Subject: Bridge coordinate measuring machine, 40 a year

Hello,

We fit out inspection rooms for machine shops, each to one customer's site. We need a motor-driven bridge coordinate measuring machine for them, about 40 a year. The rooms adjoin machining halls: the floor shakes, the 6 bar air line carries some oil and water, and the temperature wanders between 18 and 22 °C.

It should measure over 900 x 1200 x 700 mm, travel at 425 mm/s and accelerate at 1.5 m/s² on each axis. The table carries 1200 kg, the probe's carrier 2 kg. Parts 1000 mm wide must pass through the bridge, and parts 550 mm high must clear a probe that hangs straight down. Length errors should stay within 4 + 6 L/1000 µm (L in mm), tested to ISO 10360-2.

There is 1.8 x 3.0 m of floor under a 3.2 m ceiling, and the floor takes a 3.5 t machine plus its part. We load by crane, with the table top 650 to 800 mm up.

We supply the controller cabinet, with 48 V for the motors and 24 V and 5 V for the rest. All its leads should plug in at one place. Our clamps have M8 threads, our posts for small parts M4, our probes M8. The operator needs a hand control with joystick and stop button that can stand on the table.

Losing power or air must not drop anything or damage the machine, nor may running into the end of travel at full speed. Fingers must be kept out of the drives (ISO 13857).

We can pay 55,000 euros a machine, without the cabinet. You are a machining and sheet-metal shop that buys its castings. Tooling must pay back within 120 machines, and two fitters build each one.

Regards

## Design

## What has to move, and what must stay still

The part weighs up to 1200 kg. Moving it at 1.5 m/s² takes 1200 × 1.5 = 1800 N, before any table is counted. A bridge that moves over a resting part weighs about 190 kg with carriage, ram and payload (estimated).

| Choice | Options | Decision |
|---|---|---|
| Long axis | moving table; moving bridge | Bridge: about 310 N instead of over 1800 N |
| Guides | ball rails; air pads | Air pads: the bridge is pushed at one side, so friction at the far leg would yaw it |
| Drive | ball screw; linear motor; toothed belt | Belt: a 20 mm screw of 10 mm lead needs 2550 rev/min and whirls near 1240 over 1.4 m on simple bearings; linear motors cost more and warm the frame |
| Beam | granite; aluminium extrusion | Aluminium: about 54 kg |

A solid granite beam of the same outline weighs 0.063 m² × 1.6 m × 3000 = 300 kg. It would raise the Y force to about 680 N, more than the drive gives.

## Guiding the bridge on one edge of the stone

Guiding on both flanks looks simple, but they are 1400 mm apart. Aluminium grows 17 µm per metre and kelvin more than granite, so 2 K moves the bridge 1.4 × 17 × 2 = 48 µm against its guide. I guide on the right edge alone: two pads on the flank, and two opposite them on a slanted rib under the slab, 130 mm further in. There the same drift is 4 µm, which disc springs take up.

Each sprung rib pad pushes with 600 N at 50°, so it presses its flank pad with 600 × sin 50° = 460 N. With the Y and X drives at their current limits and the carriage at the left, an estimated 84 N remain.

The foot's pads stand 820 mm apart. With 100 mm pads and 1310 mm of travel and buffering they sweep 2230 mm, so the slab is 2430 long. It rests on three rubber mounts, so an uneven floor can't twist it. Two bolts on the front legs, 1.5 mm under it, catch it if it tips.

## Legs, beam and carriage

One driven leg is cheaper than two, which would need a second motor, scale and guide. The drive leg then carries the bridge's yaw in torsion, so it is a closed cast box with 8 mm walls and only four small core holes. The far leg just stands on one pad and is a light ribbed channel.

The beam is 222 × 355 mm with walls of 8 to 16 mm. The carriage rides on four pads on its two 45° upper tracks. A sprung pad hooks under the back and pushes 99 mm below the point that the roof pads roll about. The front pad lies 194 mm below that point, so it is preloaded with 600 × 99 / 194 = 306 N without a spring of its own.

The ram is an 85 mm square tube between ten small pads. Solid adjusters at its front and left square it; sprung ones face them.

## Force on each axis

All three drives share one 8 : 1 belt reduction and a 24-tooth pulley that moves 120 mm a turn. At 425 mm/s the motor turns at 425 / 120 × 8 × 60 = 1700 rev/min, under its rated 2000. Rotating parts count as about 15 kg.

| Axis | Needs at 1.5 m/s² | Continuous | At current limit |
|---|---|---|---|
| Y | (190 + 15) × 1.5 = 308 N | 231 N | 385 N |
| X | (54 + 15) × 1.5 = 104 N | 116 N | 193 N |
| Z, balanced | (10 + 15) × 1.5 = 38 N | 116 N | 139 N |

Brushed motors and toothed belts serve the price. The belt pulls each shaft with 2 × 300 N, 33 mm outside its first bearing. That bearing takes 600 × 55 / 22 = 1500 N, about half a 6201's static rating.

An air cylinder in the ram bears its weight: 491 mm² × 0.2 MPa = 98 N, or 10 kg.

## When air or power fails

A spring-applied brake of 1 N m holds 1 × 8 / 0.0191 = 419 N at the ram, four times its weight. A 5 litre reservoir behind a check valve keeps the pads floating for an estimated 3 s while resistors, which the customer's cabinet must switch across the motors, brake the slides.

At the end of Y, a runaway brings ½ × 205 × 0.425² = 19 J, and the drive adds 385 × 0.05 = 19 J. The shock absorber takes 60 J. X has smaller ones, Z rubber buffers.

## Forty sets a year: how each family is made

| Pieces | Material | Process | What it asks |
|---|---|---|---|
| Beam | 6063-T6 | extruded, milled, tracks ground and hard anodised | one constant section with the belt's recess in it |
| Ram | 6061-T6 | extruded, tracks ground, hard anodised | solid corners for the end threads |
| Foot, legs, saddle | A356 | sand cast, seats machined | draft, 3 or 6 mm of stock |
| Stand | S235 | sawn tube, welded | open vents |
| Covers | 5052-H32 | laser, folded, some welded | 1.5 mm sheet, 3 mm at the beam's ends; no press tools |
| Y belt guards | DC01 | laser, folded | bend reliefs |
| Drive leg cover | PP | rotational moulding | 4 mm wall, large radii |
| Adjusters, shafts | 42CrMo4 | turned | round forms |
| Housings, keepers, yokes | 6061-T6 | milled | plain blocks |
| Hand control's case | PA12 | powder sintering | no mould |

Patterns, two extrusion dies and simple moulds are the main tooling. Granite, graphite, motors, belts, scales, air set, valves, head and probe are bought.

## Leads, hoses and temperature

Six sockets sit on one panel at the stand's rear. From there the bridge's leads and air run through a chain beside the slab, up the drive leg, through a second chain behind the beam, and by a hanging loop into the ram. Chains, comb and grommets open, so leads go in with their plugs on. Two filters clean the air of drops and mist, but not of vapour. No dryer is in the model yet: the customer must tell us the line's dew point, which decides if one is needed. Sensors on stone, beam and ram let the controller correct each scale.

## Building and servicing

The fitters build the stand and lower the slab on it, then fit the Y drive. Foot and keepers close round the stone's edge, and the legs and beam follow. The slim leg needs a prop until the beam is on. Next come saddle, ram guide with tower, ram from above, covers and head. Panels behind the drive leg and the tower open for service, and the belt cover slides out past the carriage.

## Check against the brief

| Target | Verdict |
|---|---|
| 900 × 1200 × 700 mm | travel met on all three axes; in height an upright probe measures only 640 of the 700, as the lowest part serves a tilted one. Above that the probe is tilted by 60°: its pivot lies 40 mm under the ram's end and 160 mm from the stylus ball, so the ball reaches 842 − 40 − 160 × cos 60° = 722 mm over the table. It then sits 160 × sin 60° = 139 mm aside, so the head must be turned both ways to cover the full width |
| 425 mm/s | met, 1700 of 2000 rev/min |
| 1.5 m/s² | force met on estimated masses; settling to be tested. Y's motor may speed up or brake for at most (231 / 308)² = 56% of the time, or it overheats; the measuring cycles must be checked for that |
| 1200 kg on table | met near the middle: the front mount bears about 2240 of 2500 kg. A full load's centre may lie at most 300 mm ahead of the measuring area's middle. There the mount bears about 2480 kg, so slab and bridge must be weighed first, and the customer has yet to agree to the limit |
| 2 kg on ram | met, balanced |
| 1000 mm wide, 550 high | met: 1146 between legs, 639 under an upright probe |
| Length error | to be tested; scales resolve 0.5 µm |
| 1.8 × 3.0 m, 3.2 m high | met: 1.62 × 2.64 m, 2.88 m |
| 3.5 t | met, about 2.9 t |
| Table 650 to 800 mm | met, 725 |
| Supplies, one plug-in place, M8 and M4 threads | met |
| Hand control | met; a steel base and rubber feet steady it |
| Loss of air or power | ram held by calculation; floating time, and braking by the cabinet's resistors, to be tested |
| End of travel | Y and X: energy within the absorbers' rating; whether every pad stays down, and Z, to be tested |
| ISO 13857 | Y pulleys met: 7 mm slots, which need 20 mm, 65 mm or more ahead of the drive pulley; X to be tested; Z not met yet: the carriage hood is open below by a gap of about 60 mm, which needs 850 mm, but the Z drive is only about 450 mm from there, so a floor plate must be added |
| Floor vibration, 18 to 22 °C, air quality | provided for, except a dryer; to be tested |
| 55,000 euros | not costed; one-sided drive, belts, brushed motors, extruded beam and folded covers serve it, but a priced parts list must settle it before release |
| Tooling payback, two fitters | not costed; tooling must be priced against its savings over 120 machines, and the fitters' work is to be tested |

The main weakness is the one-sided drive. I estimate the bridge's first yaw mode at 12 Hz with the carriage at the left, so the customer's controller must limit the jerk on Y to 1.5 × 12 = 18 m/s³: the acceleration then builds up over one full swing of 1/12 s, which leaves little sway behind. The probe's 60° are set by hand at its head, which tilts from upright to level and locks in steps.

design.py (build123d, millimetres) builds the pieces and their assembly, and ends with product, the parts list, where each made piece names the folder of its shop programs. Its other words: bodies: what moves as one, the first standing still; joins: how the copies of a body hold; joints: a tree, each at 0 in the pose drawn; holds_by: the pair that keeps a setting, or hand, or load; stops: copies that meet at the end of a range; couples: gears, screws, belts and cables; followers: pushed along until they touch; cables: drawn only; order: each copy with the way it comes from, and how far; show: about six seconds of the product at work; carries: the load of its use; yearly: how many are made in a year; spec: the ratings, loads, sizes and flows of such a product; drives: what moves each axis; tools: tool points with their payload. Part 1 of 5:

FILE: design.py
"""Moving-bridge coordinate measuring machine on air bearings, 900 x 1200 x 700 of travel."""
import math

from build123d import *


# ---- Axes. Each link's large pieces are built about that link's datum.
TABLE_H = 725  # top of the stone over the floor
BRIDGE_Y, BEAM_Z, CARRIAGE_X, RAM_Y, RAM_Z = -270, 822, -26, -132, -500.5
TRAVEL = {"Y": (-455, 755), "X": (-451, 459), "Z": (-185, 525)}  # the measuring travel, and 5 more to each shock absorber or buffer
ABSORBER = {"Y": dict(thread=20, body=130, stroke=50, rod=6, cap=(18, 12), nut=(30, 10)),
            "X": dict(thread=14, body=80, stroke=25, rod=4, cap=(12, 8), nut=(21, 7))}
ABSORBER_PITCH, ABSORBER_END = 1.5, 8
STROKE = {axis: ABSORBER[axis]["stroke"] if axis in ABSORBER else 0 for axis in TRAVEL}
RANGE = {axis: (low - STROKE[axis], high + STROKE[axis]) for axis, (low, high) in TRAVEL.items()}

# ---- Table and stand
SLAB_W, SLAB_L, SLAB_T = 1400, 2430, 250
FLANK = SLAB_W / 2
RIB_SLANT, RIB_H, GROOVE_X = 50, 70, 490  # the guide rib's slanted face under the slab
TOP_PAD_X, FLANK_PAD_Z, RIB_SLOPE = 645, -90, math.tan(math.radians(RIB_SLANT))
RIB_PAD_Z, RIB_RUN = RIB_H / 2 - SLAB_T, RIB_H / RIB_SLOPE
RIB_PAD_X = 570  # the rib pads press the flank pads on harder than the top pads, which the bridge's weight loads too
INSERT_PITCH, INSERT_Y = (225, 250), -250  # M8 x 1.25 clamping inserts
TUBE, TUBE_WALL, TUBE_R, STAND_X, STAND_Y = 120, 8, 12, 420, 750  # the stand
STAND_PLATE, STAND_PLATE_T, STAND_Z, MOUNT_H = 140, 15, 60, 45
STAND_TOP = TABLE_H - SLAB_T - MOUNT_H
STAND_LEG_L = STAND_TOP - STAND_Z - 2 * STAND_PLATE_T
RAIL_W, RAIL_WALL, RAIL_Z = 80, 6, 340
LONG_RAIL_L, CROSS_RAIL_L = 2 * STAND_Y - TUBE, 2 * STAND_X - TUBE
SEAT_H = STAND_TOP - RAIL_Z - TUBE / 2
ARM, ARM_WALL, ARM_L = 40, 4, 360
Y_TRAY_X, Y_TRAY_W, Y_TRAY_H, Y_TRAY_L = 792.5, 110, 40, 1560
PANEL_X, PANEL_Z, PANEL_Y, PANEL_T, SOCKET_D = (370, 860), (285, 385), STAND_Y + TUBE / 2, 8, 20

# ---- Sheet metal
SKIN, SKIN_R, BRACKET_T, CLEAT, CLEAT_L = 1.5, 1.5, 4, 18, 200

# ---- Energy chains, air supply and cooling
CHAIN_W, CHAIN_H, CHAIN_SIDE, CHAIN_FLOOR, CHAIN_END_L, CHAIN_R, LANE_PITCH = 62, 25, 6, 3, 45, {"Y": 100, "X": 55}, 10
Y_CHAIN_X, X_CHAIN_Y, X_CHAIN_ENDS_X, TOW_ARM_W = 802, 260, (150, 165), 44
COMB_END, COMB_PITCH, COMB_W, COMB_SLOT = 20, 12, 16, 8
AIR_FOOT_T, AIR_SET_PORT, TANK_D, TANK_L, TANK_Z, TANK_PORT = 3, (75, 0, 44), 160, 300, 88, 165
SENSOR_L, SENSOR_W, SENSOR_H = 30, 12, 11
FAN_W, FAN_T, FAN_HOLE, FAN_PITCH, VENT_L, VENT_W, VENT_PITCH = 60, 15, 56, 50, 70, 8, 16

# ---- Air bearings
FILM = 0.05
# Of two pads that face each other, one sits on a solid adjuster and the other on a sprung one, which holds nine disc springs in series.
# stack: the discs' diameter and bore, and their free and fitted length. A sprung adjuster is turned in by the difference and by what its carrier gives,
# and then locked: 2 turns in a Y keeper and 2.4 in the keeper arm give 600 N at a large pad, and 1.1 turns 170 N at a small one.
LARGE = dict(name="Large", d=80, h=20, disc=5, port=11, ball=12, thread=16, screw=50, rings=(33.5, 17), tether=(24, 38.5), stack=(12.5, 6.2, 9, 7.2), pocket=13)
SMALL = dict(name="Small", d=40, h=14, disc=3, port=9, ball=8, thread=12, screw=25, rings=(13.5,), tether=(15.5, 32.5), stack=(8, 4.2, 5.4, 4.3), pocket=8.5)
FOOT = LARGE | dict(name="Foot", d=100, rings=(43.5, 22), tether=None)  # good for 2200 N; the front one bears 1850 at the drive's peak
TETHER_D, TETHER_L, TETHER_THREAD, STACK_PLAY, POCKET_EXTRA = 4, 20, 4, 0.2, 3
PAD_RIM, PAD_PROUD, AIRWAY_W, AIRWAY_H, PORT_FLAT, BARB_L = 3, 0.3, 3, 1, 0.6, 10
FINE, ADJUSTER_CHAMFER, DRIVER_SLOT, PAD_CHAMFER, SEAT_RELIEF = 1, 0.8, 2.5, 0.5, 3.2
PAD_ROOM = 26  # from a track to the wall that carries a large pad
ADJUSTER_ROOM = 40  # round a rear ram adjuster, its tether and a socket spanner
MANIFOLD_L, MANIFOLD_W, MANIFOLD_T, PORT_PITCH, PUSH_IN_L = 150, 25, 16, 12, 20

# ---- The drive of each axis. z runs along the shaft from the face that it bolts to.
HTD5 = dict(pitch=5, land=0.57, back=1.17, depth=2.16, top=3.25, bottom=2.2)
HTD3 = dict(pitch=3, land=0.38, back=0.8, depth=1.28, top=2.0, bottom=1.3)
PULLEY_N, WHEEL_N, PINION_N, REDUCTION_BELT_N, BELT_W = 24, 144, 18, 175, 15
HUB_L, PULLEY_W, FLANGE_T = 8, 20, 1.5
DRIVE_WALL, BELT_Z, WHEEL_Z, PULLEY_HOLE = 8, -25, 32, 44
SHAFT_D, SHAFT_Z, COLLAR_D, KEY_W, KEY_L, KEY_DEPTH = 12, (-35, 70), 16, 4, 22, 2.5  # keyseats to DIN 6885
KEY_Z, JOURNAL_D, SHAFT_END_D = (-18, 56), SHAFT_D + 0.01, SHAFT_D - 0.02  # m5 under the bearings, f7 under the pulleys
BEARING_D, BEARING_W, BEARING_Z, BEARING_SHOULDER = 32, 10, (3, 25), 27  # H7 seats for two sealed 6201
HOUSING_T, BOSS_D, BOSS_H, RETAINER_T = 10, 54, BEARING_Z[1] + BEARING_W, 2
MOTOR_POST_D, MOTOR_PLATE_T, MOTOR_Z, MOTOR_D, MOTOR_L, BRAKE_L = 12, 6, 68, 60, {"Y": 100, "X": 80, "Z": 80}, 29
MOTOR_POST_L = MOTOR_Z - MOTOR_PLATE_T - HOUSING_T
MOTOR_NM, SPEED = {"Y": 0.6, "X": 0.3, "Z": 0.3}, 425
MOTOR_PEAK_NM = {"Y": 1, "X": 0.5, "Z": 0.36}  # at the amplifiers' fixed current limits: no pad lifts, and the ram pushes with less than 140 N
SLIDE_T, SLIDE_L, JACK_X, JACK_H = 6, 75, 90, 10  # the jack screw sets 300 N in each strand
YOKE_W, YOKE_T, LUG_T, LUG_W, LUG_H, CLAMP_L, CLAMP_T = 28, 8, 12, 22, 24, 56, 6
CLAMP_FACE, CLAMP_GROOVES = -HTD5["back"] - HTD5["land"], [k * HTD5["pitch"] for k in range(-5, 6)]
TAB_T, Y_LINK_T, X_WEB_Y, X_LINK_W = 6, 7, (-6.5, -2.5), 36
PULLEY_R = PULLEY_N * HTD5["pitch"] / math.tau
BELT_SPAN = {"Y": 2165, "X": 1465, "Z": 835}
YOKE_AT = {"Y": 1450, "X": 685, "Z": 250}
STRAND = {"Y": 1, "X": -1, "Z": 1}
MOTOR_TURN = {"Y": -90, "X": 0, "Z": 95}
Y_SHAFT, X_SHAFT, Z_SHAFT = (1305, -165), (765, 220), 440
ANGLE_W, ANGLE_H, ANGLE_L = 140, 100, 100
GUARD_X, GUARD_D, GUARD_Z, TROUGH_W, TROUGH_H, TROUGH_L, TROUGH_Z, IDLER_GUARD_L = (490, 742), 175, (-355, -82), 35, 51, 970, -192, 165
BELT_SLOT_H, BELT_SLOT_L, BELT_SLOT_R = 7, 27, 18.4  # the strands enter the pulleys' guards by slots that no finger passes (ISO 13857)
LARGE_BUSH, SMALL_BUSH = (22, 18, 8), (7, 4.2, 5)  # hole, bore and length
STOP_T, STOP_W, STOP_H, STRIKE_Z, BUFFER = 20, 40, 28, 22, 15
READER_L, READER_W, READER_TOP, SCALE_OVER, SPACER_H = 44, 16, 17.5, 60, 21.5

# ---- Bridge: x = 0 in the table's middle, y = 0 on the beam's front track, z = 0 on the stone
GAP = 8  # between the legs and the stone
COVER_X, COVER_WALL, COVER_R, SKIRT_X, COVER_TRIM = (555, 845), 4, 12, 752, 45
TOE, KNEE, SHIN, NAPE, HEEL = (-388, 114), (-93, 378), (0, BEAM_Z - 1), (250, BEAM_Z - 1), (642, 118)
SKIRT_Z = -240
DRAFT, STOCK = 1.2, 3  # of the castings
DOWEL_SLIP, DOWEL_PRESS = 8.02, 7.98  # reamed holes for ISO 2338 dowels of 8
DECK_X, DECK_Y, DECK_Z = (570, COVER_X[1] - COVER_WALL), (-345, 599), 50  # the foot
HANGER_X, HANGER_Z, ARCH_Z, HORN_X, HORN_GRIP = (729, 765), -275, -100, FLANK + READER_TOP + SPACER_H, 18
FOOT_MID, FOOT_PADS_Y, Y_SCALE_Z, KEEPER_T, KEEPER_SCREWS_Z = 127, (-283, 537), -222, 40, (-208, -255)
ARM_Z = TABLE_H + HANGER_Z - 2 * CHAIN_R["Y"] - SKIN - ARM / 2  # the Y chain's bend reaches from the tray to the hanger
LEG_X, LEG_W, LEG_WALL, LEG_FLANGE, LEG_LEDGE = 705, 186, 8, 22, 100  # the drive leg
LEG_FOOT_Y, LEG_HEAD_Y, LEG_RIM = (-160, 420), (10, 170), (6, 14)  # the flanges, and how far they stand out at the front and the back
CORE_HOLES = ((120, 200, 80), (100, 520, 50))  # y, z and diameter; they are small, so that the leg stays a closed box in torsion
SLIM_X, SLIM_W, SLIM_Y, SLIM_WALL, SLIM_FLOOR = -593, (100, 152), (62, 182), 6, 46
SLIM_PAD = (SLIM_X - SLIM_W[0] / 2, 112)
SLIM_SEATS = ((SLIM_PAD[0] - 26, SLIM_PAD[0] + 26, SLIM_FLOOR, SLIM_FLOOR + 30, 11, SLIM_PAD[1] - 18), (-732, -602, BEAM_Z - 48, BEAM_Z - 18, 11, 82))  # of nut and screws
HOSE_WAY = (12, 10)  # through the ribs

# ---- Beam: z = 0 on its underside
BEAM_X, BEAM_D, BEAM_H, EAVES, BEAM_SOLE, BEAM_WALL, BEAM_FLOOR, END_T = (-750, 847), 222, 355, 277, 160, 10, 16, 3
ROOF = BEAM_H - EAVES
UNDERCUT_Z, UNDERCUT_SLANT, RECESS_D, RECESS_Z = 30, 60, 30, (110, 262)
UNDERCUT_SLOPE = math.tan(math.radians(UNDERCUT_SLANT))
UNDERCUT_TOP = UNDERCUT_Z + (BEAM_D - BEAM_SOLE) * UNDERCUT_SLOPE
BELT_COVER_Y, BELT_COVER_Z = -10, 100
COVER_BLOCK, COVER_BLOCK_Z = (12, 35), (124, 256)
COVER_RIB, COVER_RIB_X, COVER_RIB_Z = (10, 40, 2), (-680, 735), 216
X_STOP_Y, X_SCALE_Z = 120, 225
X_TRAY_X, X_TRAY_Y, X_TRAY_Z = (0, 840), 300, (5, 140)

# ---- Carriage: x = 0 on the ram's axis, y and z as for the beam
NOSE, CHEEK, HIP, TAIL = (98, -240), (257, -90), (257, 248), (125, 285)
CHIN_Z, CHEEK_Z, LID_Z, HOOD_Z, NOTCH_Y, NOTCH_Z, COVER_PLAY = 7, 280, 480, 150, (90, 150), 392, 3
TOWER_NOSE, TOWER_CHEEK, TOWER_BACK, TOWER_Z, STEP = (63, -222), (120, -110), 25, 1331, (252, 522)
TOWER_SEAM = TOWER_CHEEK[1] + 20  # the right side is welded in, so that the press brake reaches the nose
SADDLE_X, SADDLE_WALL, CREST_Z, APRON_X, ROOF_PAD_X, FRONT_PAD_Z = 240, 20, (366, 388), 100, 200, 50
GUIDE_W, GUIDE_WALL, GUIDE_Z, RAM_PADS_Z, TWIN_PAD_X = 150, 15, (15, 416), (95, 385), 21
APRON_Y, ARM_Y, KEEPER_ARM_T = RAM_Y + GUIDE_W / 2, BEAM_D + READER_TOP, 44
GUIDE_SKIM, CREST_NOTCH = 0.5, (214, 48)  # what is milled off the guide's back; where the stop blocks run into the saddle, and how wide
CREST_WINDOW_X, CREST_WINDOW_Y = (110, 160), (95, 155)  # for a hose and a shock absorber's tail; between the two, the crest carries the keeper arm's moment
GUIDE_Y = RAM_Y + GUIDE_SKIM
SADDLE_PARTING = EAVES + (PAD_ROOM + SADDLE_WALL) * math.sqrt(2) + APRON_Y - 2 * STOCK
SPINE_W, SPINE_D, TOP_PLATE_T, TOWER_STANDOFF = 170, 60, 10, 15  # its flanges stand 2 clear of the ram guide
SPINE_Y, SPINE_Z = APRON_Y + DRIVE_WALL, (345, TOWER_Z - SKIN - TOWER_STANDOFF - TOP_PLATE_T)
LID_POST_D, LID_POST_L, LID_POST_STUD, LID_POST_TAP = 16, LID_Z - SKIN - CREST_Z[1], 12, (4, 9)
Z_READER, Z_STOP_X, MANIFOLD_Y, MANIFOLD_Z = (-163, 370), -52, -79, 215
JUNCTION, JUNCTION_Z, BOARD_T, BOARD_STANDOFF = (100, 70), 620, 1.6, 10
PLUGS = {"trunk": (-12, -25), "X head": (26, -25), "Z head": (-28, 12), "brake": (-40, -8), "air": (40, -8), "probe": (-12, 27), "beam": (40, 10)}

# ---- Ram and head: z = 0 on the ram's lower end
RAM_W, RAM_WALL, RAM_EDGE, RAM_CORNER, RAM_LEAD_IN, HEAD_FLANGE_T = 85, 5, 1.5, 16, 1.5, 6
RAM_TOP = Z_SHAFT + YOKE_AT["Z"] - TAB_T / 2 - RAM_Z
RAM_L = RAM_TOP - HEAD_FLANGE_T
CYLINDER_L, CYLINDER_HEAD, PISTON_Z = 780, 24, 470  # 0.2 MPa over the piston bears ram and payload
LEAD_X, PROBE_SOCKET = 32, (12.5, 0, -86)
HEAD_D, TILT_Z, TILT, ARM_REACH, PROBE_L, MODULE_L, STYLUS_L = 58, -40, 7.5, 24, 83, 23, 30

# ---- On the table
FIXTURE, FIXTURE_AT, GRID, GRID_N = (455, 460, 10), (-37, -488), 12.5, 33
POST_D, POST_H, POST_STUD = 16, 24, 8
GEAR_AT, BRACKET_AT, POST_SET = (0, 3), (13, -10), ((-2, 0), (2, 0))  # in steps of the grid
GEAR_D, GEAR_W, GEAR_N = 100, 46, 36
GEAR_REST = math.sqrt((GEAR_D / 2) ** 2 - (2 * GRID - POST_D / 2) ** 2)
PENDANT_AT, PENDANT_TURN = (-572, -1142), -25
GRIP_W, GRIP_L, GRIP_H, DESK_W, DESK_L, DESK_H, CASE_WALL, FASCIA_T = 82, 110, (33, 43), 107, 192, 50, 2.5, 1
CASE_TOP_R, CASE_RIM_R = 4, 1.5
BASE_Z, BASE_T, RUBBER_FOOT = 2, 4, (10, 5)  # the steel base weighs the pendant down on its rubber feet
KEY_FASCIA, KEY_BOARD, KEY_MAT, KEY, KEY_PITCH, KEY_BOARD_Z = (68, 92), (72, 92), (58, 76), (14, 13), (17.5, 17.5), -7
KEY_WEB, SWITCH_H = 0.6, 1.5
DESK_FASCIA, DESK_Y, CORD_Z = (97, 79), (GRIP_L + DESK_L) / 2, 18
KEY_PLUGS = {"cord": (0, -17.5), "Joystick": (17, 35), "Stop button": (-18, 35), "Speed knob": (0, 35)}
STICK_AT, STOP_AT, KNOB_AT = (20, 154), (-28, 142), (-32, 174)


# ---- Helpers
X, Y, Z = Vector(1, 0, 0), Vector(0, 1, 0), Vector(0, 0, 1)
CUT, KEEP = Mode.SUBTRACT, Mode.INTERSECT
PITCH = {2: 0.4, 3: 0.5, 4: 0.7, 5: 0.8, 6: 1, 8: 1.25, 10: 1.5, 20: 2.5}
CLEAR = {3: 3.4, 4: 4.5, 5: 5.5, 6: 6.6, 8: 9, 10: 11}
RELIEF_W, RELIEF_DEPTH = 2, 0.7  # of a stud's thread; the depth is in pitches
LEAD_IN, BOTH = 0.5, (-1, 1)


def at(x, y, z, up=Z, along=None):
    """A place whose z points along up. A screw's seat has its origin under the head."""
    return Location(Plane((x, y, z), x_dir=along, z_dir=up))


def ring(radius, angles, z, up=Z):
    return [at(radius * math.cos(math.radians(a)), radius * math.sin(math.radians(a)), z, up) for a in angles]


def within(frames, places):
    return [frame * place for frame in frames for place in places]


def mirrored(half):
    return [*half, *[(-c[0], *c[1:]) for c in half[::-1]]]


def outline(*corners):
    """A sketch through corners (u, v) or (u, v, radius)."""
    area = sum(a[0] * b[1] - b[0] * a[1] for a, b in zip(corners, (*corners[1:], corners[0])))
    with BuildSketch() as sketch:
        Polygon(*[c[:2] for c in corners[::1 if area > 0 else -1]], align=None)
        for c in corners:
            if len(c) > 2 and c[2]:
                fillet(sketch.vertices().sort_by_distance((c[0], c[1], 0))[0], c[2])
    return sketch.sketch


def oblong(u0, u1, v0, v1, r=0):
    return outline((u0, v0, r), (u1, v0, r), (u1, v1, r), (u0, v1, r))


def slot(u, v, length, width, turn=0):
    with BuildSketch() as sketch:
        with Locations((u, v)):
            SlotOverall(length, width, rotation=turn)
    return sketch.sketch


def circle(u, v, d):
    with BuildSketch() as sketch:
        with Locations((u, v)):
            Circle(d / 2)
    return sketch.sketch


def hexagon(flats):
    with BuildSketch() as sketch:
        RegularPolygon(flats / 2, 6, major_radius=False)
    return sketch.sketch


def beside(line, gap):
    """The line that runs gap to the left of this one, and at each corner whether it turns left."""
    ways = [(Vector(*b[:2]) - Vector(*a[:2])).normalized() for a, b in zip(line, line[1:])]
    out = []
    for corner, a, b in zip(line, [ways[0], *ways], [*ways, ways[-1]]):
        p = Vector(*corner[:2]) + Z.cross(a + b) * (gap / (1 + a.dot(b)))
        out.append((p.X, p.Y, a.cross(b).Z))
    return out


def folded(line, t=SKIN, r=SKIN_R):
    """The section of a folded sheet that lies to the left of the line."""
    other = beside(line, t)
    radii = [(0, 0) if abs(turn) < 1e-9 else (r + t, r) if turn > 0 else (r, r + t) for _, _, turn in other]
    return outline(*[(*p, q[0]) for p, q in zip(line, radii)], *[(*p[:2], q[1]) for p, q in zip(other, radii)][::-1])


def prism(plane, sketch, start, end, mode=Mode.ADD, taper=0):
    """Extrudes a sketch between two offsets of a plane."""
    if end < start and taper:
        plane, sketch, start, end = Plane(plane.origin, plane.x_dir, -plane.z_dir), sketch.mirror(Plane.XZ), -start, -end
    return extrude(plane.offset(start) * sketch, amount=end - start, dir=plane.z_dir, taper=taper, mode=mode)


def along_x(sketch, start, end, mode=Mode.ADD, taper=0):
    return prism(Plane.YZ, sketch, start, end, mode, taper)


def along_y(sketch, start, end, mode=Mode.ADD, taper=0):
    return prism(Plane.XZ, sketch, -start, -end, mode, taper)


def along_z(sketch, start, end, mode=Mode.ADD, taper=0):
    return prism(Plane.XY, sketch, start, end, mode, taper)


def turned(*corners, mode=Mode.ADD):
    """Revolves corners (radius, z) about z."""
    return revolve(Plane.XZ * outline(*corners), Axis.Z, mode=mode)


def round_bar(d, start, end, places=(Location(),), mode=Mode.ADD):
    with Locations(*[p * Pos(0, 0, (start + end) / 2) for p in places]):
        Cylinder(d / 2, abs(end - start), mode=mode)


def bore(d, start, end, places=(Location(),)):
    round_bar(d, start, end, places, CUT)


def clearance(seats, size, grip, skip=0, spot=None):
    """Clearance holes under screw heads; spot is the diameter and height of a counterbore."""
    bore(CLEAR[size], -skip, -skip - grip, seats)
    if spot:
        bore(spot[0], 0, spot[1], seats)


def countersink(seats, size):
    with Locations(*seats):
        Cone(size / 2, 1.12 * size, 0.62 * size, align=(Align.CENTER, Align.CENTER, Align.MAX), mode=CUT)


def countersunk(seats, size, grip):
    clearance(seats, size, grip)
    countersink(seats, size)


def tapped(seats, size, depth, skip=0, blind=True):
    """Tapped holes that begin skip under the seats. A blind one is drilled three pitches deeper."""
    bore(size, -skip, -skip - depth, seats)
    if blind:
        bore(size - PITCH[size], -skip, -skip - depth - 3 * PITCH[size], seats)


def lead_in(seats, d):
    with Locations(*seats):
        Cone(d / 2, d / 2 + LEAD_IN, LEAD_IN, align=(Align.CENTER, Align.CENTER, Align.MAX), mode=CUT)


def dowel_holes(seats, d, depth):
    """They go along the seats' z, or against it if depth is negative."""
    bore(d, 0, depth, seats)
    lead_in(within(seats, [Rot(180 * (depth > 0), 0, 0)]), d)


def belt_centres(form, n1, n2, teeth):
    r1, r2, c = n1 * form["pitch"] / math.tau, n2 * form["pitch"] / math.tau, teeth * form["pitch"] / 3
    for _ in range(20):
        a = math.asin((r1 - r2) / c)
        c += (teeth * form["pitch"] - 2 * c * math.cos(a) - r1 * (math.pi + 2 * a) - r2 * (math.pi - 2 * a)) / 2
    return c


def ball_z(pad):
    """The height of a pad's ball over the track; both of its cones are 90 degrees and half a ball deep."""
    return FILM + pad["h"] + pad["ball"] * (math.sqrt(0.5) - 0.5)


def stack_z(pad):
    """The height over the track at which the ball lies in the first disc spring's bore."""
    return ball_z(pad) + math.sqrt(pad["ball"] ** 2 - pad["stack"][1] ** 2) / 2


def tethers(pad, places):
    """The seats of the shoulder screws that keep pads on their carriers and leave them free to rock; each takes one of its pad's two holes."""
    radius, z = pad["tether"]
    pairs = [sorted((place * Pos(0, s * radius, z) for s in BOTH), key=lambda seat: (round(seat.position.Z), -round(abs(seat.position.X)), seat.position.Y)) for place in places]
    return [pair[place in TETHERED_ABOVE] for place, pair in zip(places, pairs)]


def tether_holes(pad, places):
    bore(TETHER_D + 1.2, 0, pad["h"] - pad["tether"][1], tethers(pad, places))
    if pad is LARGE:
        bore(9, 0, 30, tethers(pad, places))


# ---- Frames, pads and screw patterns
TABLE = Pos(0, 0, TABLE_H)
BRIDGE = TABLE * Pos(0, BRIDGE_Y, 0)
BEAM = BRIDGE * Pos(0, 0, BEAM_Z)
CARRIAGE = BEAM * Pos(CARRIAGE_X, 0, 0)
RAM = CARRIAGE * Pos(0, RAM_Y, RAM_Z)
PROBE = RAM * Pos(0, 0, TILT_Z) * Rot(0, -TILT, 0)
PENDANT = TABLE * Pos(*PENDANT_AT, RUBBER_FOOT[1] - BASE_Z) * Rot(0, 0, PENDANT_TURN)
KEYPAD = Pos(0, GRIP_L / 2, sum(GRIP_H) / 2) * Rot(math.degrees(math.atan2(GRIP_H[1] - GRIP_H[0], GRIP_L)), 0, 0)

DRIVE = {"Y": at(FLANK - DRIVE_WALL, *Y_SHAFT, -X, -Y), "X": at(X_SHAFT[0], RECESS_D + DRIVE_WALL, X_SHAFT[1], Y, -X), "Z": at(0, SPINE_Y, Z_SHAFT, Y, Z)}
UNIT = {a: DRIVE[a] * Rot(0, 0, MOTOR_TURN[a]) for a in DRIVE}
IDLER = {a: DRIVE[a] * at(BELT_SPAN[a], 0, -DRIVE_WALL, -Z, -X) for a in DRIVE}
YOKE = {a: DRIVE[a] * Pos(YOKE_AT[a], STRAND[a] * (PULLEY_R + HTD5["back"]), BELT_Z) * Rot(90 - 90 * STRAND[a], 0, 0) for a in DRIVE}
MOTOR_X = belt_centres(HTD3, WHEEL_N, PINION_N, REDUCTION_BELT_N)
MOTOR = Pos(MOTOR_X, 0, MOTOR_Z)
MOTOR_GLAND = at(-MOTOR_D / 2 - 8, 0, 70, -X)
UNIT_SCREWS = [at(30 * i, 30 * j, -DRIVE_WALL, -Z) for i in BOTH for j in BOTH]
RETAINER_SCREWS = ring((BOSS_D + BEARING_D) / 4, (0, 120, 240), BOSS_H + RETAINER_T)
POST_SCREWS = [at(MOTOR_X + x, y, MOTOR_Z) for x, y in ((-2, -36), (-2, 36), (40, 0))]
MOTOR_SCREWS = ring(23, (45, 135, 225, 315), -MOTOR_PLATE_T, -Z)
BRAKE_SCREWS = ring(24, (90, 210, 330), MOTOR_L["Z"] + BRAKE_L)
SLIDE_SCREWS = [at(x, 0, SLIDE_T) for x in (36, 60)]
JACK_SCREWS = [at(JACK_X, 7 * s, JACK_H) for s in BOTH]
JACK = at(SLIDE_L + 25, 0, 4, X)
CLAMP_SCREWS = [at(20 * i, YOKE_T, 10.5 * j, Y) for i in BOTH for j in BOTH]
TAB_SCREWS = [at(TAB_T / 2, 17.5, 6 * s, X) for s in BOTH]
STOP_SCREWS = [at(0, 12 * s, STOP_H - 6) for s in BOTH]
STRIKE_SCREW = at(STOP_T / 2, 0, STRIKE_Z, X)
READER_HOLES = [at(15 * s, 0, READER_TOP) for s in BOTH]
MANIFOLD_SCREWS = [at(55 * s, 11.5, MANIFOLD_T) for s in BOTH]
PORTS = [at((k - 3.5) * PORT_PITCH, 0, MANIFOLD_T) for k in range(8)]
END_PORTS = [at(s * MANIFOLD_L / 2, 0, MANIFOLD_T / 2, X * s) for s in BOTH]
BLOCK_SCREWS = [at(15 * s, 12, 30) for s in BOTH]  # of the valve and the regulator

CROSS_RAILS = [at(-CROSS_RAIL_L / 2, STAND_Y * s, RAIL_Z, X, Y) for s in BOTH]
PANEL_SCREWS = [at(STAND_X + 30 * s, PANEL_Y + PANEL_T, z, Y) for s in BOTH for z in (PANEL_Z[0] + 15, PANEL_Z[1] - 15)]
SOCKETS = [at(620 + 42 * k, PANEL_Y + PANEL_T, 320, Y) for k in range(6)]
EARTH_STUD = at(498, PANEL_Y, 320, -Y)
VALVE = at(540, PANEL_Y + PANEL_T, 335, Y, Z)
AIR_SET, TANK = at(-200, STAND_Y + RAIL_W / 2, RAIL_Z, Y, -X), at(0, STAND_Y - RAIL_W / 2, RAIL_Z, -Y, X)
AIR_SET_SCREWS = [at(70 * s, 32, AIR_FOOT_T) for s in BOTH]
TANK_SCREWS = [at(180 * i, 15 * j, AIR_FOOT_T) for i in BOTH for j in BOTH]
TABLE_SENSOR = at(250, 600, -SLAB_T, -Z, X)
Y_TRAY_SCREWS = [at(Y_TRAY_X + 38 * i, STAND_Y * j, ARM_Z + ARM / 2 + SKIN) for i in BOTH for j in BOTH]
ANGLE_SCREWS = [at(x, SLAB_L / 2 + DRIVE_WALL, Y_SHAFT[1] + 32 * s, Y) for x in (615, 665) for s in BOTH]
GUARD_SCREWS = [at(x, SLAB_L / 2 + SKIN, -62, Y) for x in (530, 670)]
GUARD_FRONT_SCREWS = [at(x, SLAB_L / 2 + SKIN, z, Y) for x, z in ((575, -165), (680, -232))]
GUARD_HOLE = at(GUARD_X[0] - SKIN, *tuple((UNIT["Y"] * MOTOR * MOTOR_GLAND * Pos(0, 0, 28)).position)[1:], -X)
TROUGHS = [Pos(FLANK, SLAB_L / 2 - k * (TROUGH_L + 1), TROUGH_Z) for k in range(2)]
TROUGH_HOLES = [at(SKIN, y, 14, X) for y in (150 - TROUGH_L, -150)]
IDLER_GUARD = TROUGHS[1] * Pos(0, -TROUGH_L - 1 - IDLER_GUARD_L, 0)
IDLER_GUARD_HOLES = [at(SKIN, -15, TROUGH_H / 2 + 13 * s, X) for s in BOTH]
TROUGH_SCREWS = within(TROUGHS, TROUGH_HOLES) + within([IDLER_GUARD], IDLER_GUARD_HOLES)
INSERTS = [at((i - 2) * INSERT_PITCH[0] + CARRIAGE_X, (j - 2.5) * INSERT_PITCH[1] + INSERT_Y, 0) for i in range(5) for j in range(6)]

INWARD = list(zip(FOOT_PADS_Y, (Y, -Y)))
TOP_PADS = [at(TOP_PAD_X, y, 0, Z, way) for y, way in INWARD]
FLANK_PADS = [at(FLANK, y, FLANK_PAD_Z, X, way) for y, way in INWARD]
RIB_PAD = at(RIB_PAD_X, 0, RIB_PAD_Z, -X * RIB_SLOPE - Z, Y)
RIB_PADS = [Pos(0, y, 0) * RIB_PAD * Rot(0, 0, turn) for y, turn in zip(FOOT_PADS_Y, (0, 180))]
SLIM_PADS = [at(*SLIM_PAD, 0, Z, Y)]
FLANK_NUT, HOOK_NUT, ROOF_NUT = 61, 50, 44  # lock nuts' seats over their tracks
KEEPERS = [Pos(0, y, 0) for y in FOOT_PADS_Y]
KEEPER_SCREWS = [at(HORN_X + HORN_GRIP, 0, z, X) for z in KEEPER_SCREWS_Z]
Y_ABSORBERS = [at(FLANK + STRIKE_Z, s * KEEPER_T / 2, sum(KEEPER_SCREWS_Z) / 2, Y * s, Z) for s in BOTH]
Y_REACH = KEEPER_T / 2 + STROKE["Y"] + ABSORBER["Y"]["cap"][1]
Y_STOPS = [at(FLANK, BRIDGE_Y + y + end + s * (Y_REACH + STOP_T / 2), Y_SCALE_Z, X, Y * s) for y, end, s in zip(FOOT_PADS_Y, TRAVEL["Y"], BOTH)]
Y_READER = at(FLANK, FOOT_MID, Y_SCALE_Z, X, Y)
Y_TAB = Y_SHAFT[0] - YOKE_AT["Y"] - BRIDGE_Y
Y_LINK_SCREWS = [at(HORN_X + HORN_GRIP, Y_TAB + y, -125, X) for y in (48, 66)]
Y_MANIFOLD = at(690, 470, DECK_Z, Z, X)
LEG_FOOT_SCREWS = [at(LEG_X + 112 * s, y, DECK_Z + LEG_FLANGE - 3) for s in BOTH for y in (-125, 130, 385)]
LEG_HEAD_SCREWS = [at(LEG_X + 112 * s, y, BEAM_Z - LEG_FLANGE + 3, -Z) for s in BOTH for y in (45, 135)]
FOOT_DOWELS = [at(LEG_X - 112, y, DECK_Z) for y in (20, 330)]
HEAD_DOWELS = [at(LEG_X + 112 * s, 90, BEAM_Z) for s in BOTH]
SLIM_SCREWS = [at(x, y, BEAM_Z - 18, -Z) for x in (-712, -622) for y in (92, 136)]
SLIM_RIBS = (300, 560)
SLIM_BACK_SCREWS = [at(SLIM_PAD[0] + 25 * s, SLIM_Y[1] + SKIN, z, Y) for s in BOTH for z in ((PAD_ROOM + SLIM_FLOOR) / 2, BEAM_Z - 9)]
COVER_SCREWS = [at(COVER_X[1], y, z, X) for z, ys in ((38, (-300, 0, 260, 560)), (BEAM_Z - 11, (60, 120))) for y in ys]
HEEL_SCREWS = [at(COVER_X[1], HEEL[0] - 15, z, X) for z in (-210, 70)]
TOE_SCREWS = [at(SKIRT_X + 15, TOE[0], z, -Y) for z in (-85, -120)]
NAPE_SCREWS = [at(x, 236, BEAM_Z + X_TRAY_Z[0] + SKIN) for x in (680, 740)]
Y_CHAIN_ENDS = [at(Y_CHAIN_X, 0, ARM_Z + ARM / 2 + SKIN, Z, Y), at(Y_CHAIN_X, FOOT_MID - CHAIN_END_L / 2, HANGER_Z, Z, Y)]  # in the tray, and on the tow arm
X_CHAIN_ENDS = [at(x, X_CHAIN_Y, X_TRAY_Z[0] + SKIN + 2 * CHAIN_R["X"] * k, Z, -X) for k, x in enumerate(X_CHAIN_ENDS_X)]
CHAIN_SCREWS = [at(18, 12 * s, CHAIN_FLOOR) for s in BOTH]
Y_TOW_SCREWS = [at(HORN_X + 10, FOOT_MID + 15 * s, HANGER_Z - BRACKET_T, -Z) for s in BOTH]
X_TOW_SCREWS = [at(KEEPER_ARM_T / 2 + BRACKET_T, X_CHAIN_Y, z, X) for z in (140, 170)]
ARM_COMB = at(KEEPER_ARM_T / 2, 256, 255, X, Z)

ROOF_PADS = [at(s * ROOF_PAD_X, BEAM_D / 2 + side * (BEAM_D - ROOF) / 2, EAVES + ROOF / 2, Z + Y * side, X * -s) for s in BOTH for side in BOTH]
FRONT_PADS = [at(0, 0, FRONT_PAD_Z, -Y, -X)]
REAR_PADS = [at(0, (BEAM_SOLE + BEAM_D) / 2, (UNDERCUT_Z + UNDERCUT_TOP) / 2, Y * UNDERCUT_SLOPE - Z, -X)]
TETHERED_ABOVE = FLANK_PADS + REAR_PADS
X_REACH = SADDLE_X + 15
X_ABSORBERS = [at(s * (X_REACH - STROKE["X"] - ABSORBER["X"]["cap"][1]), X_STOP_Y, BEAM_H + STRIKE_Z, X * s, Y) for s in BOTH]
X_NOSE = X_ABSORBERS[1].position.X - CREST_NOTCH[0]
X_STOPS = [at(CARRIAGE_X + end + s * (X_REACH + STOP_T / 2), X_STOP_Y, BEAM_H, Z, X * -s) for end, s in zip(TRAVEL["X"], BOTH)]
X_READER = at(0, BEAM_D, X_SCALE_Z, Y, X)
X_TAB = X_SHAFT[0] - YOKE_AT["X"] - CARRIAGE_X
X_LINK_SCREWS = [at(86, APRON_Y, z, -Y) for z in (52, 86)]
END_HOLES, BLOCK_HOLES = ((20, 8), (140, 8), (26, 281), (217, 225), (90, 350)), ((12, 145), (12, 235))
END_SCREWS, END_BLOCK_SCREWS = ([[at(x + s * END_T, y, z, X * s) for y, z in holes] for x, s in zip(BEAM_X, BOTH)] for holes in (END_HOLES, BLOCK_HOLES))
COVER_BLOCKS = [Pos(BEAM_X[0], 0, 0), Pos(BEAM_X[1] - COVER_BLOCK[0], 0, 0)]
BELT_COVER_SCREWS = [at(COVER_BLOCK[0] / 2, BELT_COVER_Y, z - 9 * s, -Y) for z, s in zip(COVER_BLOCK_Z, BOTH)]
X_TRAY_SCREWS = [at(x, BEAM_SOLE + SKIN, 22, Y) for x in (30, 280, 530, 780)]
SLIM_HOSE_HOLES = [at(x, BEAM_SOLE, 22, Y) for x in (SLIM_PAD[0], 806)]  # the slim leg's hose lies in the beam's lower cell
REGULATOR = at(790, BEAM_D, 165, Y, -X)
X_MOTOR_HOLE = at(745, BEAM_D, 220, Y)
FAN = at(800, BEAM_D, 238, Y, -X)
FAN_SCREWS = [at(i * FAN_PITCH / 2, j * FAN_PITCH / 2, FAN_T) for i in BOTH for j in BOTH]
VENTS = [(X_SHAFT[0] - round(MOTOR_X), X_SHAFT[1] + (k - 1.5) * VENT_PITCH) for k in range(4)]
BEAM_SENSOR = at(CARRIAGE_X, BEAM_SOLE, 12, Y, X)

RAM_PADS = [at(x, RAM_Y + y, z, up, way) for z, way in zip(RAM_PADS_Z, (Z, -Z)) for x, y, up in (
    (-RAM_W / 2, 0, -X), (RAM_W / 2, 0, X), (-TWIN_PAD_X, -RAM_W / 2, -Y), (TWIN_PAD_X, -RAM_W / 2, -Y), (0, RAM_W / 2, Y))]
GUIDE_FACES = [(GUIDE_W - RAM_W) / 2 + GUIDE_SKIM * k for k in (0, 0, -1, -1, 0) * 2]  # over the ram, at each of its pads
GUIDE_SCREWS = [at(45 * s, APRON_Y - GUIDE_WALL + GUIDE_SKIM, z, -Y) for s in BOTH for z in (40, 150, 260)]
GUIDE_DOWELS = [at(0, APRON_Y, z, Y) for z in (140, 250)]
ARM_SCREWS = [at(0, TAIL[1] - SKIN - 10, z, Y) for z in (318, 345)]
HOOD_SCREWS = [at(0, TAIL[1], z, Y) for z in (185, 285)]
SPINE_SCREWS = [at(s * (GUIDE_W - GUIDE_WALL) / 2, SPINE_Y, z, Y) for s in BOTH for z in (355, 381)]
TOP_SCREWS = [at(x * s, y, SPINE_Z[1] + TOP_PLATE_T) for s in BOTH for x, y in ((45, SPINE_Y - DRIVE_WALL / 2), ((SPINE_W - DRIVE_WALL) / 2, -100))]
TOWER_SCREWS = [at(x, y, TOWER_Z) for x, y in ((-60, -75), (60, -75), (0, -170))]
LID_CLEATS = [at(s * (TOWER_CHEEK[0] - SKIN), 120, LID_Z, X * s, Y * s) for s in BOTH]
STEP_CLEATS = [at(s * (TOWER_CHEEK[0] - SKIN), 135, STEP[1] - SKIN, Z, Y * s) for s in BOTH]
BACK_CLEATS = [at(s * (TOWER_CHEEK[0] - SKIN), TOWER_BACK - SKIN, 1100, Y, Z * -s) for s in BOTH]
CLEAT_SCREWS = [at(70 * s, 11, SKIN) for s in BOTH]
LID_SCREWS = [at(190 * s, 90, LID_Z) for s in BOTH]
NOSE_SCREWS = [at(88 * s, -225, LID_Z) for s in BOTH]
BRACKET_SCREWS = [at(50 * s, GUIDE_Y - GUIDE_W / 2 - BRACKET_T, 407, -Y) for s in BOTH]
Z_READER_AT = at(RAM_W / 2, *Z_READER, X, Z)
MANIFOLDS = [at(s * GUIDE_W / 2, MANIFOLD_Y, MANIFOLD_Z, X * s, Z * -s) for s in BOTH]
Z_STOPS = [at(Z_STOP_X, APRON_Y, Z_SHAFT + YOKE_AT["Z"] + end + s * (TAB_T / 2 + BUFFER + STOP_T / 2), -Y, Z) for end, s in zip(RANGE["Z"], BOTH)]
JUNCTION_AT = at(0, SPINE_Y + BOARD_STANDOFF, JUNCTION_Z, Y, -X)
JUNCTION_SCREWS = [at(i * (JUNCTION[0] / 2 - 5), j * (JUNCTION[1] / 2 - 5), BOARD_T) for i in BOTH for j in BOTH]
SPINE_CABLE_HOLE = at(62, SPINE_Y, 930, Y)

CORNERS = [(34 * i, 34 * j) for i in BOTH for j in BOTH]
FLANGE_SCREWS = [at(x, y, 0, -Z) for x, y in CORNERS]
CAP_SCREWS = [at(x, y, RAM_TOP + TAB_T) for x, y in CORNERS]
HEAD_SCREWS = ring(17, (90, 210, 330), HEAD_FLANGE_T)
CYLINDER_SCREWS = ring(21, (90, 210, 330), 5)
Z_BUFFERS = [at(Z_STOP_X + 8 * s, 59, RAM_TOP + TAB_T * (s > 0), Z * s) for s in BOTH]
CAP_CABLES = [at(x, -22, RAM_TOP + TAB_T) for x in (55, 67)]
LEAD_HOLES = [at(LEAD_X, 0, z) for z in (HEAD_FLANGE_T, RAM_TOP + TAB_T)]
RAM_SENSOR = at(RAM_W / 2 - RAM_WALL, 0, RAM_TOP - 150, -X, Z)

CORD_HOLE = at(0, 0, CORD_Z, -Y)
KEYS = [(i * KEY_PITCH[0], (j - 1.5) * KEY_PITCH[1]) for j in range(4) for i in ((-1, 0, 1) if j < 3 else (-0.5, 0.5))]
KEY_SCREWS = [at(31 * i, 41.5 * j, KEY_BOARD_Z - BOARD_T, -Z) for i in BOTH for j in BOTH]
BASE_SCREWS = [at(x * s, y, BASE_Z, -Z) for s in BOTH for x, y in ((22, 7), (46.5, DESK_L - 7), (46.5, GRIP_L + 7))]
RUBBER_FEET = [Pos(x * s, y, BASE_Z) for s in BOTH for x, y in ((32, 14), (44, DESK_L - 20))]


# ---- Stand
def box_tube(w, h, wall, r, length):
    along_z(oblong(-w / 2, w / 2, -h / 2, h / 2, r), 0, length)
    along_z(oblong(wall - w / 2, w / 2 - wall, wall - h / 2, h / 2 - wall, r - wall), 0, length, CUT)


def make_stand_leg():
    with BuildPart() as leg:
        box_tube(TUBE, TUBE, TUBE_WALL, TUBE_R, STAND_LEG_L)
        to_leg = Pos(-STAND_X, -STAND_Y, -STAND_Z - STAND_PLATE_T)
        tapped(within([to_leg], PANEL_SCREWS), 6, TUBE_WALL, PANEL_T, False)  # for the connector panel; they vent the leg too
    return leg.part


def stand_rail(length):
    with BuildPart() as rail:
        box_tube(RAIL_W, TUBE, RAIL_WALL, TUBE_R, length)
        bore(7, 0, -RAIL_WALL, [at(0, -TUBE / 2, length / 2, -Y)])  # vent
    return rail.part


def make_long_rail():
    return stand_rail(LONG_RAIL_L)


def make_cross_rail():
    with BuildPart() as rail:
        add(stand_rail(CROSS_RAIL_L))
        seats = within([AIR_SET], AIR_SET_SCREWS) + within([TANK], TANK_SCREWS)
        tapped(within([CROSS_RAILS[1].inverse()], seats), 6, RAIL_WALL, AIR_FOOT_T, False)
    return rail.part


def make_stand_plate():
    with BuildPart() as plate:
        along_z(oblong(-STAND_PLATE / 2, STAND_PLATE / 2, -STAND_PLATE / 2, STAND_PLATE / 2, 15), 0, STAND_PLATE_T)
        bore(20, 0, STAND_PLATE_T)
    return plate.part


def make_mount_seat():
    with BuildPart() as seat:
        along_z(centred((STAND_PLATE, STAND_PLATE)), 0, SEAT_H)  # it bears the mount's whole base
        bore(20, 0, SEAT_H)
    return seat.part


def make_tray_arm():
    with BuildPart() as arm:
        box_tube(ARM, ARM, ARM_WALL, 1.5 * ARM_WALL, ARM_L)
        tapped([at(0, ARM / 2, s.position.X - STAND_X - TUBE / 2, Y) for s in Y_TRAY_SCREWS[::2]], 4, ARM_WALL, blind=False)
    return arm.part


def make_y_cable_tray():
    with BuildPart() as tray:
        along_y(folded(mirrored([(-Y_TRAY_W / 2, Y_TRAY_H), (-Y_TRAY_W / 2, 0)])), -Y_TRAY_L / 2, Y_TRAY_L / 2)
        to_tray = Pos(-Y_TRAY_X, 0, -ARM_Z - ARM / 2)
        clearance(within([to_tray], Y_TRAY_SCREWS), 4, SKIN)
        bore(5.4, -CHAIN_FLOOR, -CHAIN_FLOOR - SKIN, within([to_tray * Y_CHAIN_ENDS[0]], CHAIN_SCREWS))  # for clinch nuts
    return tray.part


def make_connector_panel():
    with BuildPart() as panel:
        along_y(oblong(*PANEL_X, *PANEL_Z, 8), PANEL_Y, PANEL_Y + PANEL_T)
        clearance(PANEL_SCREWS, 6, PANEL_T)
        tapped([EARTH_STUD], 6, PANEL_T, blind=False)
        bore(SOCKET_D + 0.4, 0, -PANEL_T, SOCKETS)
        tapped(within([VALVE], BLOCK_SCREWS), 4, PANEL_T, 30, False)
    return panel.part


def make_drive_angle():
    with BuildPart() as angle:
        back, t = SLAB_L / 2, DRIVE_WALL
        section = outline((FLANK, back), (FLANK, back + ANGLE_W), (FLANK - t, back + ANGLE_W), (FLANK - t, back + t), (FLANK - ANGLE_H, back + t), (FLANK - ANGLE_H, back))
        along_z(section, Y_SHAFT[1] - ANGLE_L / 2, Y_SHAFT[1] + ANGLE_L / 2)
        clearance(ANGLE_SCREWS, 8, t)
        drive_seat("Y")
    return angle.part


def belt_slots(x, z, y):
    for s in BOTH:
        along_y(Pos(x, z + s * BELT_SLOT_R) * centred((2 * BELT_SLOT_L, BELT_SLOT_H), 1), y - 5, y + 5, CUT)


def make_drive_guard():
    with BuildPart() as guard:
        back = SLAB_L / 2
        (x0, x1), (low, high), rear, relief = GUARD_X, GUARD_Z, back + GUARD_D, SKIN + SKIN_R
        along_x(folded([(back, high + 32), (back, high), (rear, high), (rear, low), (back + 3, low)]), x0 + relief, x1 - relief)
        along_z(folded([(x0, back + 3), (x0, rear), (x1, rear), (x1, back + 3.5), (FLANK + 1, back + 3.5)]), low + relief, high - relief)
        belt_slots(FLANK, Y_SHAFT[1], back)
        bore(LARGE_BUSH[0], 0, -SKIN, [GUARD_HOLE])
        clearance(GUARD_SCREWS, 6, SKIN)
    return guard.part


def make_guard_front():
    """Shuts the drive guard under the slab."""
    with BuildPart() as plate:
        back, angle = SLAB_L / 2, Y_SHAFT[1] - ANGLE_L / 2
        along_y(oblong(*GUARD_X, GUARD_Z[0], TROUGH_Z - 2), back, back + SKIN)
        along_y(oblong(GUARD_X[0], FLANK, GUARD_Z[0], -150), back, back + SKIN)
        along_y(oblong(FLANK - ANGLE_H - 2, FLANK + 2, angle - 2, 0), back, back + SKIN, CUT)  # round the drive angle
        clearance(GUARD_FRONT_SCREWS, 6, SKIN)
    return plate.part


def make_y_belt_guard():
    with BuildPart() as guard:
        along_y(folded([(0, 22), (0, 0), (TROUGH_W, 0), (TROUGH_W, TROUGH_H)]), -TROUGH_L, 0)
        clearance(TROUGH_HOLES, 4, SKIN)
        bore(9, 10, TROUGH_W, TROUGH_HOLES)  # for the driver
    return guard.part


def make_idler_guard():
    with BuildPart() as guard:
        relief = SKIN + SKIN_R
        along_y(folded([(2, 0), (TROUGH_W, 0), (TROUGH_W, TROUGH_H), (2, TROUGH_H)]), relief, IDLER_GUARD_L - relief)
        along_z(folded([(SKIN, -25), (SKIN, 0), (TROUGH_W, 0), (TROUGH_W, IDLER_GUARD_L), (2, IDLER_GUARD_L)]), relief, TROUGH_H - relief)
        belt_slots(0, Y_SHAFT[1] - TROUGH_Z, IDLER_GUARD_L + 3)
        clearance(IDLER_GUARD_HOLES, 4, SKIN)
    return guard.part


# ---- Air bearings
def pad_port(pad):
    return at(pad["d"] / 2 - PORT_FLAT, 0, pad["port"], X)


def pad_cap(pad):
    """The graphite is bonded to the whole floor, so that the air can't bow it; narrow grooves feed its back."""
    r, h, c, seat, floor, feed = pad["d"] / 2, pad["h"], PAD_CHAMFER, pad["ball"] / 2, pad["disc"], pad["rings"][0]
    inner = r - PAD_RIM
    with BuildPart() as cap:
        turned((0, floor), (inner, floor), (inner, PAD_PROUD + c), (inner + c, PAD_PROUD), (r - c, PAD_PROUD), (r, PAD_PROUD + c), (r, h - c), (r - c, h), (seat, h), (0, h - seat))
        for radius in pad["rings"]:
            revolve(Plane.XZ * oblong(radius - AIRWAY_W / 2, radius + AIRWAY_W / 2, floor, floor + AIRWAY_H), Axis.Z, mode=CUT)
        along_z(oblong(-feed, feed, -AIRWAY_W / 2, AIRWAY_W / 2), floor, floor + AIRWAY_H, CUT)
        bore(8.5, 0, 2, [pad_port(pad)])
        tapped([pad_port(pad)], 5, 4.5)
        bore(1.5, floor, pad["port"], [Pos(feed, 0, 0)])  # from the port to the grooves
        if pad["tether"]:
            tapped([at(0, s * pad["tether"][0], h) for s in BOTH], 3, TETHER_THREAD + 1)
    return cap.part


def make_large_pad_cap():
    return pad_cap(LARGE)


def make_foot_pad_cap():
    return pad_cap(FOOT)


def make_small_pad_cap():
    return pad_cap(SMALL)


def adjuster(pad, sprung=False):
    r, length, c, seat = pad["thread"] / 2, pad["screw"] + POCKET_EXTRA * sprung, ADJUSTER_CHAMFER, pad["ball"] / 2
    relief, pocket = SEAT_RELIEF / 2, (pad["stack"][0] + STACK_PLAY) / 2
    cone = [(0, seat), (relief, seat - relief * math.tan(math.radians(20))), (relief, seat - relief), (seat, 0)]  # the grinding wheel runs out in the relief
    nose = [(0, pad["pocket"]), (pocket, pad["pocket"]), (pocket, 0)] if sprung else cone
    with BuildPart() as screw:
        turned(*nose, (r - c, 0), (r, c), (r, length - c), (r - c, length), (0, length))
        along_z(oblong(-r, r, -DRIVER_SLOT / 2, DRIVER_SLOT / 2), length - DRIVER_SLOT, length, CUT)
    return screw.part


def make_large_adjuster():
    return adjuster(LARGE)


def make_small_adjuster():
    return adjuster(SMALL)


def make_large_sprung_adjuster():
    return adjuster(LARGE, True)


def make_small_sprung_adjuster():
    return adjuster(SMALL, True)


def make_air_manifold():
    with BuildPart() as manifold:
        along_z(oblong(-MANIFOLD_L / 2, MANIFOLD_L / 2, -MANIFOLD_T / 2, MANIFOLD_W - MANIFOLD_T / 2), 0, MANIFOLD_T)
        bore(7, 0, -MANIFOLD_L, END_PORTS[:1])
        bore(10, 0, -8, END_PORTS)  # M10 x 1
        bore(10 - FINE, 0, -11, END_PORTS)
        bore(5, 0, -4, PORTS)
        bore(5 - PITCH[5], 0, -MANIFOLD_T / 2, PORTS)
        clearance(MANIFOLD_SCREWS, 4, MANIFOLD_T)
    return manifold.part


# ---- Drives
def drive_seat(axis):
    bore(PULLEY_HOLE, -DRIVE_WALL, 0, [UNIT[axis]])
    countersunk(within([UNIT[axis]], UNIT_SCREWS), 6, DRIVE_WALL)


def idler_seat(axis):
    tapped(within([IDLER[axis]], SLIDE_SCREWS), 6, DRIVE_WALL, SLIDE_T, False)
    tapped(within([IDLER[axis]], JACK_SCREWS), 4, DRIVE_WALL, JACK_H, False)

def make_drive_housing():
    with BuildPart() as housing:
        side = [(-39, 39, 9), (MOTOR_X + 10, 44, 10), (MOTOR_X + 49, 8, 10)]
        along_z(outline(*side, *[(x, -y, r) for x, y, r in side[::-1]]), 0, HOUSING_T)
        along_z(oblong(44, MOTOR_X + 18, -22, 22, 12), 0, HOUSING_T, CUT)
        round_bar(BOSS_D, HOUSING_T, BOSS_H)
        bore(BEARING_SHOULDER, 0, BOSS_H)
        bore(BEARING_D, BEARING_Z[0], BOSS_H)
        lead_in([at(0, 0, BOSS_H)], BEARING_D)
        tapped(UNIT_SCREWS, 6, HOUSING_T, DRIVE_WALL, False)
        tapped(POST_SCREWS, 5, HOUSING_T, MOTOR_Z - HOUSING_T, False)
        tapped(RETAINER_SCREWS, 3, 8, RETAINER_T)
    return housing.part


def make_drive_shaft():
    r, seat, (low, high), (first, second) = SHAFT_END_D / 2, JOURNAL_D / 2, SHAFT_Z, BEARING_Z
    with BuildPart() as shaft:
        turned((0, low), (r - LEAD_IN, low), (r, low + LEAD_IN), (r, first), (seat, first), (seat, first + BEARING_W), (COLLAR_D / 2, first + BEARING_W),
               (COLLAR_D / 2, second), (seat, second), (seat, BOSS_H), (r, BOSS_H), (r, high - LEAD_IN), (r - LEAD_IN, high), (0, high))
        for z in KEY_Z:
            along_x(slot(0, z, KEY_L, KEY_W, 90), SHAFT_D / 2 - KEY_DEPTH, SHAFT_D / 2, CUT)
    return shaft.part


def sleeve(outer, inner, length):
    with BuildPart() as tube:
        round_bar(outer, 0, length)
        bore(inner, 0, length)
    return tube.part


def make_bearing_spacer():
    return sleeve(BEARING_D - 0.2, BEARING_SHOULDER, BEARING_Z[1] - BEARING_Z[0] - BEARING_W)


def make_motor_post():
    return sleeve(MOTOR_POST_D, CLEAR[5], MOTOR_POST_L)


def make_bearing_retainer():
    with BuildPart() as retainer:
        round_bar(BOSS_D, BOSS_H, BOSS_H + RETAINER_T)
        bore(BEARING_SHOULDER, BOSS_H, BOSS_H + RETAINER_T)
        clearance(RETAINER_SCREWS, 3, RETAINER_T)
    return retainer.part


def make_motor_plate():
    with BuildPart() as plate:
        side = [(-28, 28, 6), (-14, 45, 6), (12, 45, 6), (52, 10, 6)]
        along_z(outline(*side, *[(x, -y, r) for x, y, r in side[::-1]]), -MOTOR_PLATE_T, 0)
        bore(25.3, -MOTOR_PLATE_T, 0)  # the motor's pilot
        clearance(MOTOR_SCREWS, 4, MOTOR_PLATE_T)
        for seat in POST_SCREWS:  # slots to tighten the short belt
            along_z(slot(seat.position.X - MOTOR_X, seat.position.Y, 10, CLEAR[5]), -MOTOR_PLATE_T, 0, CUT)
    return plate.part


def make_idler_slide():
    with BuildPart() as slide:
        along_z(oblong(-12, SLIDE_L, -10, 10, 3), 0, SLIDE_T)
        bore(6, 0, SLIDE_T)
        for seat in SLIDE_SCREWS:
            along_z(slot(seat.position.X, 0, 16, CLEAR[6]), 0, SLIDE_T, CUT)
    return slide.part


def make_jack_block():
    with BuildPart() as block:
        along_z(oblong(JACK_X - 6, JACK_X + 6, -11, 11), 0, JACK_H)
        clearance(JACK_SCREWS, 4, JACK_H)
        bore(4, 0, -25, [JACK])
    return block.part


def make_belt_yoke():
    """Its lug is bolted to the slide's tab: the coupling is rigid along the travel, and the belt itself gives across it."""
    with BuildPart() as yoke:
        end = CLAMP_L / 2
        along_z(oblong(-end, end, CLAMP_FACE, YOKE_T), -YOKE_W / 2, YOKE_W / 2)
        along_z(oblong(-TAB_T / 2 - LUG_T, -TAB_T / 2, YOKE_T, LUG_H), -LUG_W / 2, LUG_W / 2)
        along_z(oblong(-end, end, CLAMP_FACE, 0), -BELT_W / 2 - 0.2, BELT_W / 2 + 0.2, CUT)  # the belt's back lies here
        clearance(CLAMP_SCREWS, 3, YOKE_T - CLAMP_FACE)
        tapped(TAB_SCREWS, 5, LUG_T, TAB_T, False)
    return yoke.part


def make_belt_clamp():
    with BuildPart() as clamp:
        along_z(oblong(-CLAMP_L / 2, CLAMP_L / 2, CLAMP_FACE - CLAMP_T, CLAMP_FACE), -YOKE_W / 2, YOKE_W / 2)
        with Locations(*[(x, CLAMP_FACE, 0) for x in CLAMP_GROOVES]):  # grooves for HTD 5M teeth
            Box(HTD5["top"], 2 * HTD5["depth"], YOKE_W, mode=CUT)
        tapped(CLAMP_SCREWS, 3, CLAMP_T, YOKE_T - CLAMP_FACE, False)
    return clamp.part


def tab_holes(axis, shift):
    clearance(within([shift * YOKE[axis]], TAB_SCREWS), 5, TAB_T)


def make_y_link():
    with BuildPart() as link:
        front, back, inner = Y_TAB - TAB_T / 2, Y_TAB + TAB_T / 2, HORN_X - Y_LINK_T
        along_z(outline((FLANK + 4, front), (HORN_X, front, 2), (HORN_X, Y_TAB + 75), (inner, Y_TAB + 75), (inner, back, 4), (FLANK + 4, back)), -135.5, -114.5)
        tapped(Y_LINK_SCREWS, 5, Y_LINK_T, HORN_GRIP, False)
        tab_holes("Y", Pos(0, -BRIDGE_Y, 0))
    return link.part


def make_x_link():
    """Its foot sits on the saddle, its web goes up behind the belt cover, and its tab reaches into the beam's recess."""
    with BuildPart() as link:
        (front, back), side, top = X_WEB_Y, X_TAB + TAB_T / 2, 190.5
        along_x(outline((-PAD_ROOM, 42), (back, 42), (back, 132, 6), (RECESS_D - 4, 132, 3), (RECESS_D - 4, top, 3), (front, top), (front, 94, 6), (-PAD_ROOM, 94)), side - X_LINK_W, side)
        along_x(oblong(back, RECESS_D, RECESS_Z[0], top), side - X_LINK_W, side - TAB_T, CUT)
        tapped(X_LINK_SCREWS, 6, 16, -PAD_ROOM - APRON_Y)
        tab_holes("X", Pos(-CARRIAGE_X, 0, 0))
    return link.part


def make_spacer_block():
    with BuildPart() as block:
        along_z(oblong(-READER_L / 2, READER_L / 2, -READER_W / 2, READER_W / 2), 0, SPACER_H)
        clearance(within([Pos(0, 0, SPACER_H - READER_TOP)], READER_HOLES), 4, SPACER_H)
    return block.part


def make_stop_block():
    with BuildPart() as block:
        along_z(oblong(-STOP_T / 2, STOP_T / 2, -STOP_W / 2, STOP_W / 2, 2), 0, STOP_H)
        clearance(STOP_SCREWS, 5, STOP_H, spot=(9.5, 6))
        tapped([STRIKE_SCREW], 4, 12)
        countersink([STRIKE_SCREW], 4)
    return block.part


def lane(k):
    return COMB_END + COMB_PITCH * k


def make_cable_comb():
    """It stands on its end. The five lines from the X chain are laid into its open slots, and tied."""
    with BuildPart() as comb:
        half = COMB_W / 2
        along_z(centred((COMB_W, COMB_W)), 0, lane(4) + half)
        for k in range(5):
            along_x(slot(-half, lane(k), COMB_W + COMB_SLOT, COMB_SLOT), -half, half, CUT)
        tapped([at(0, 0, 0, -Z)], 6, 11)
    return comb.part
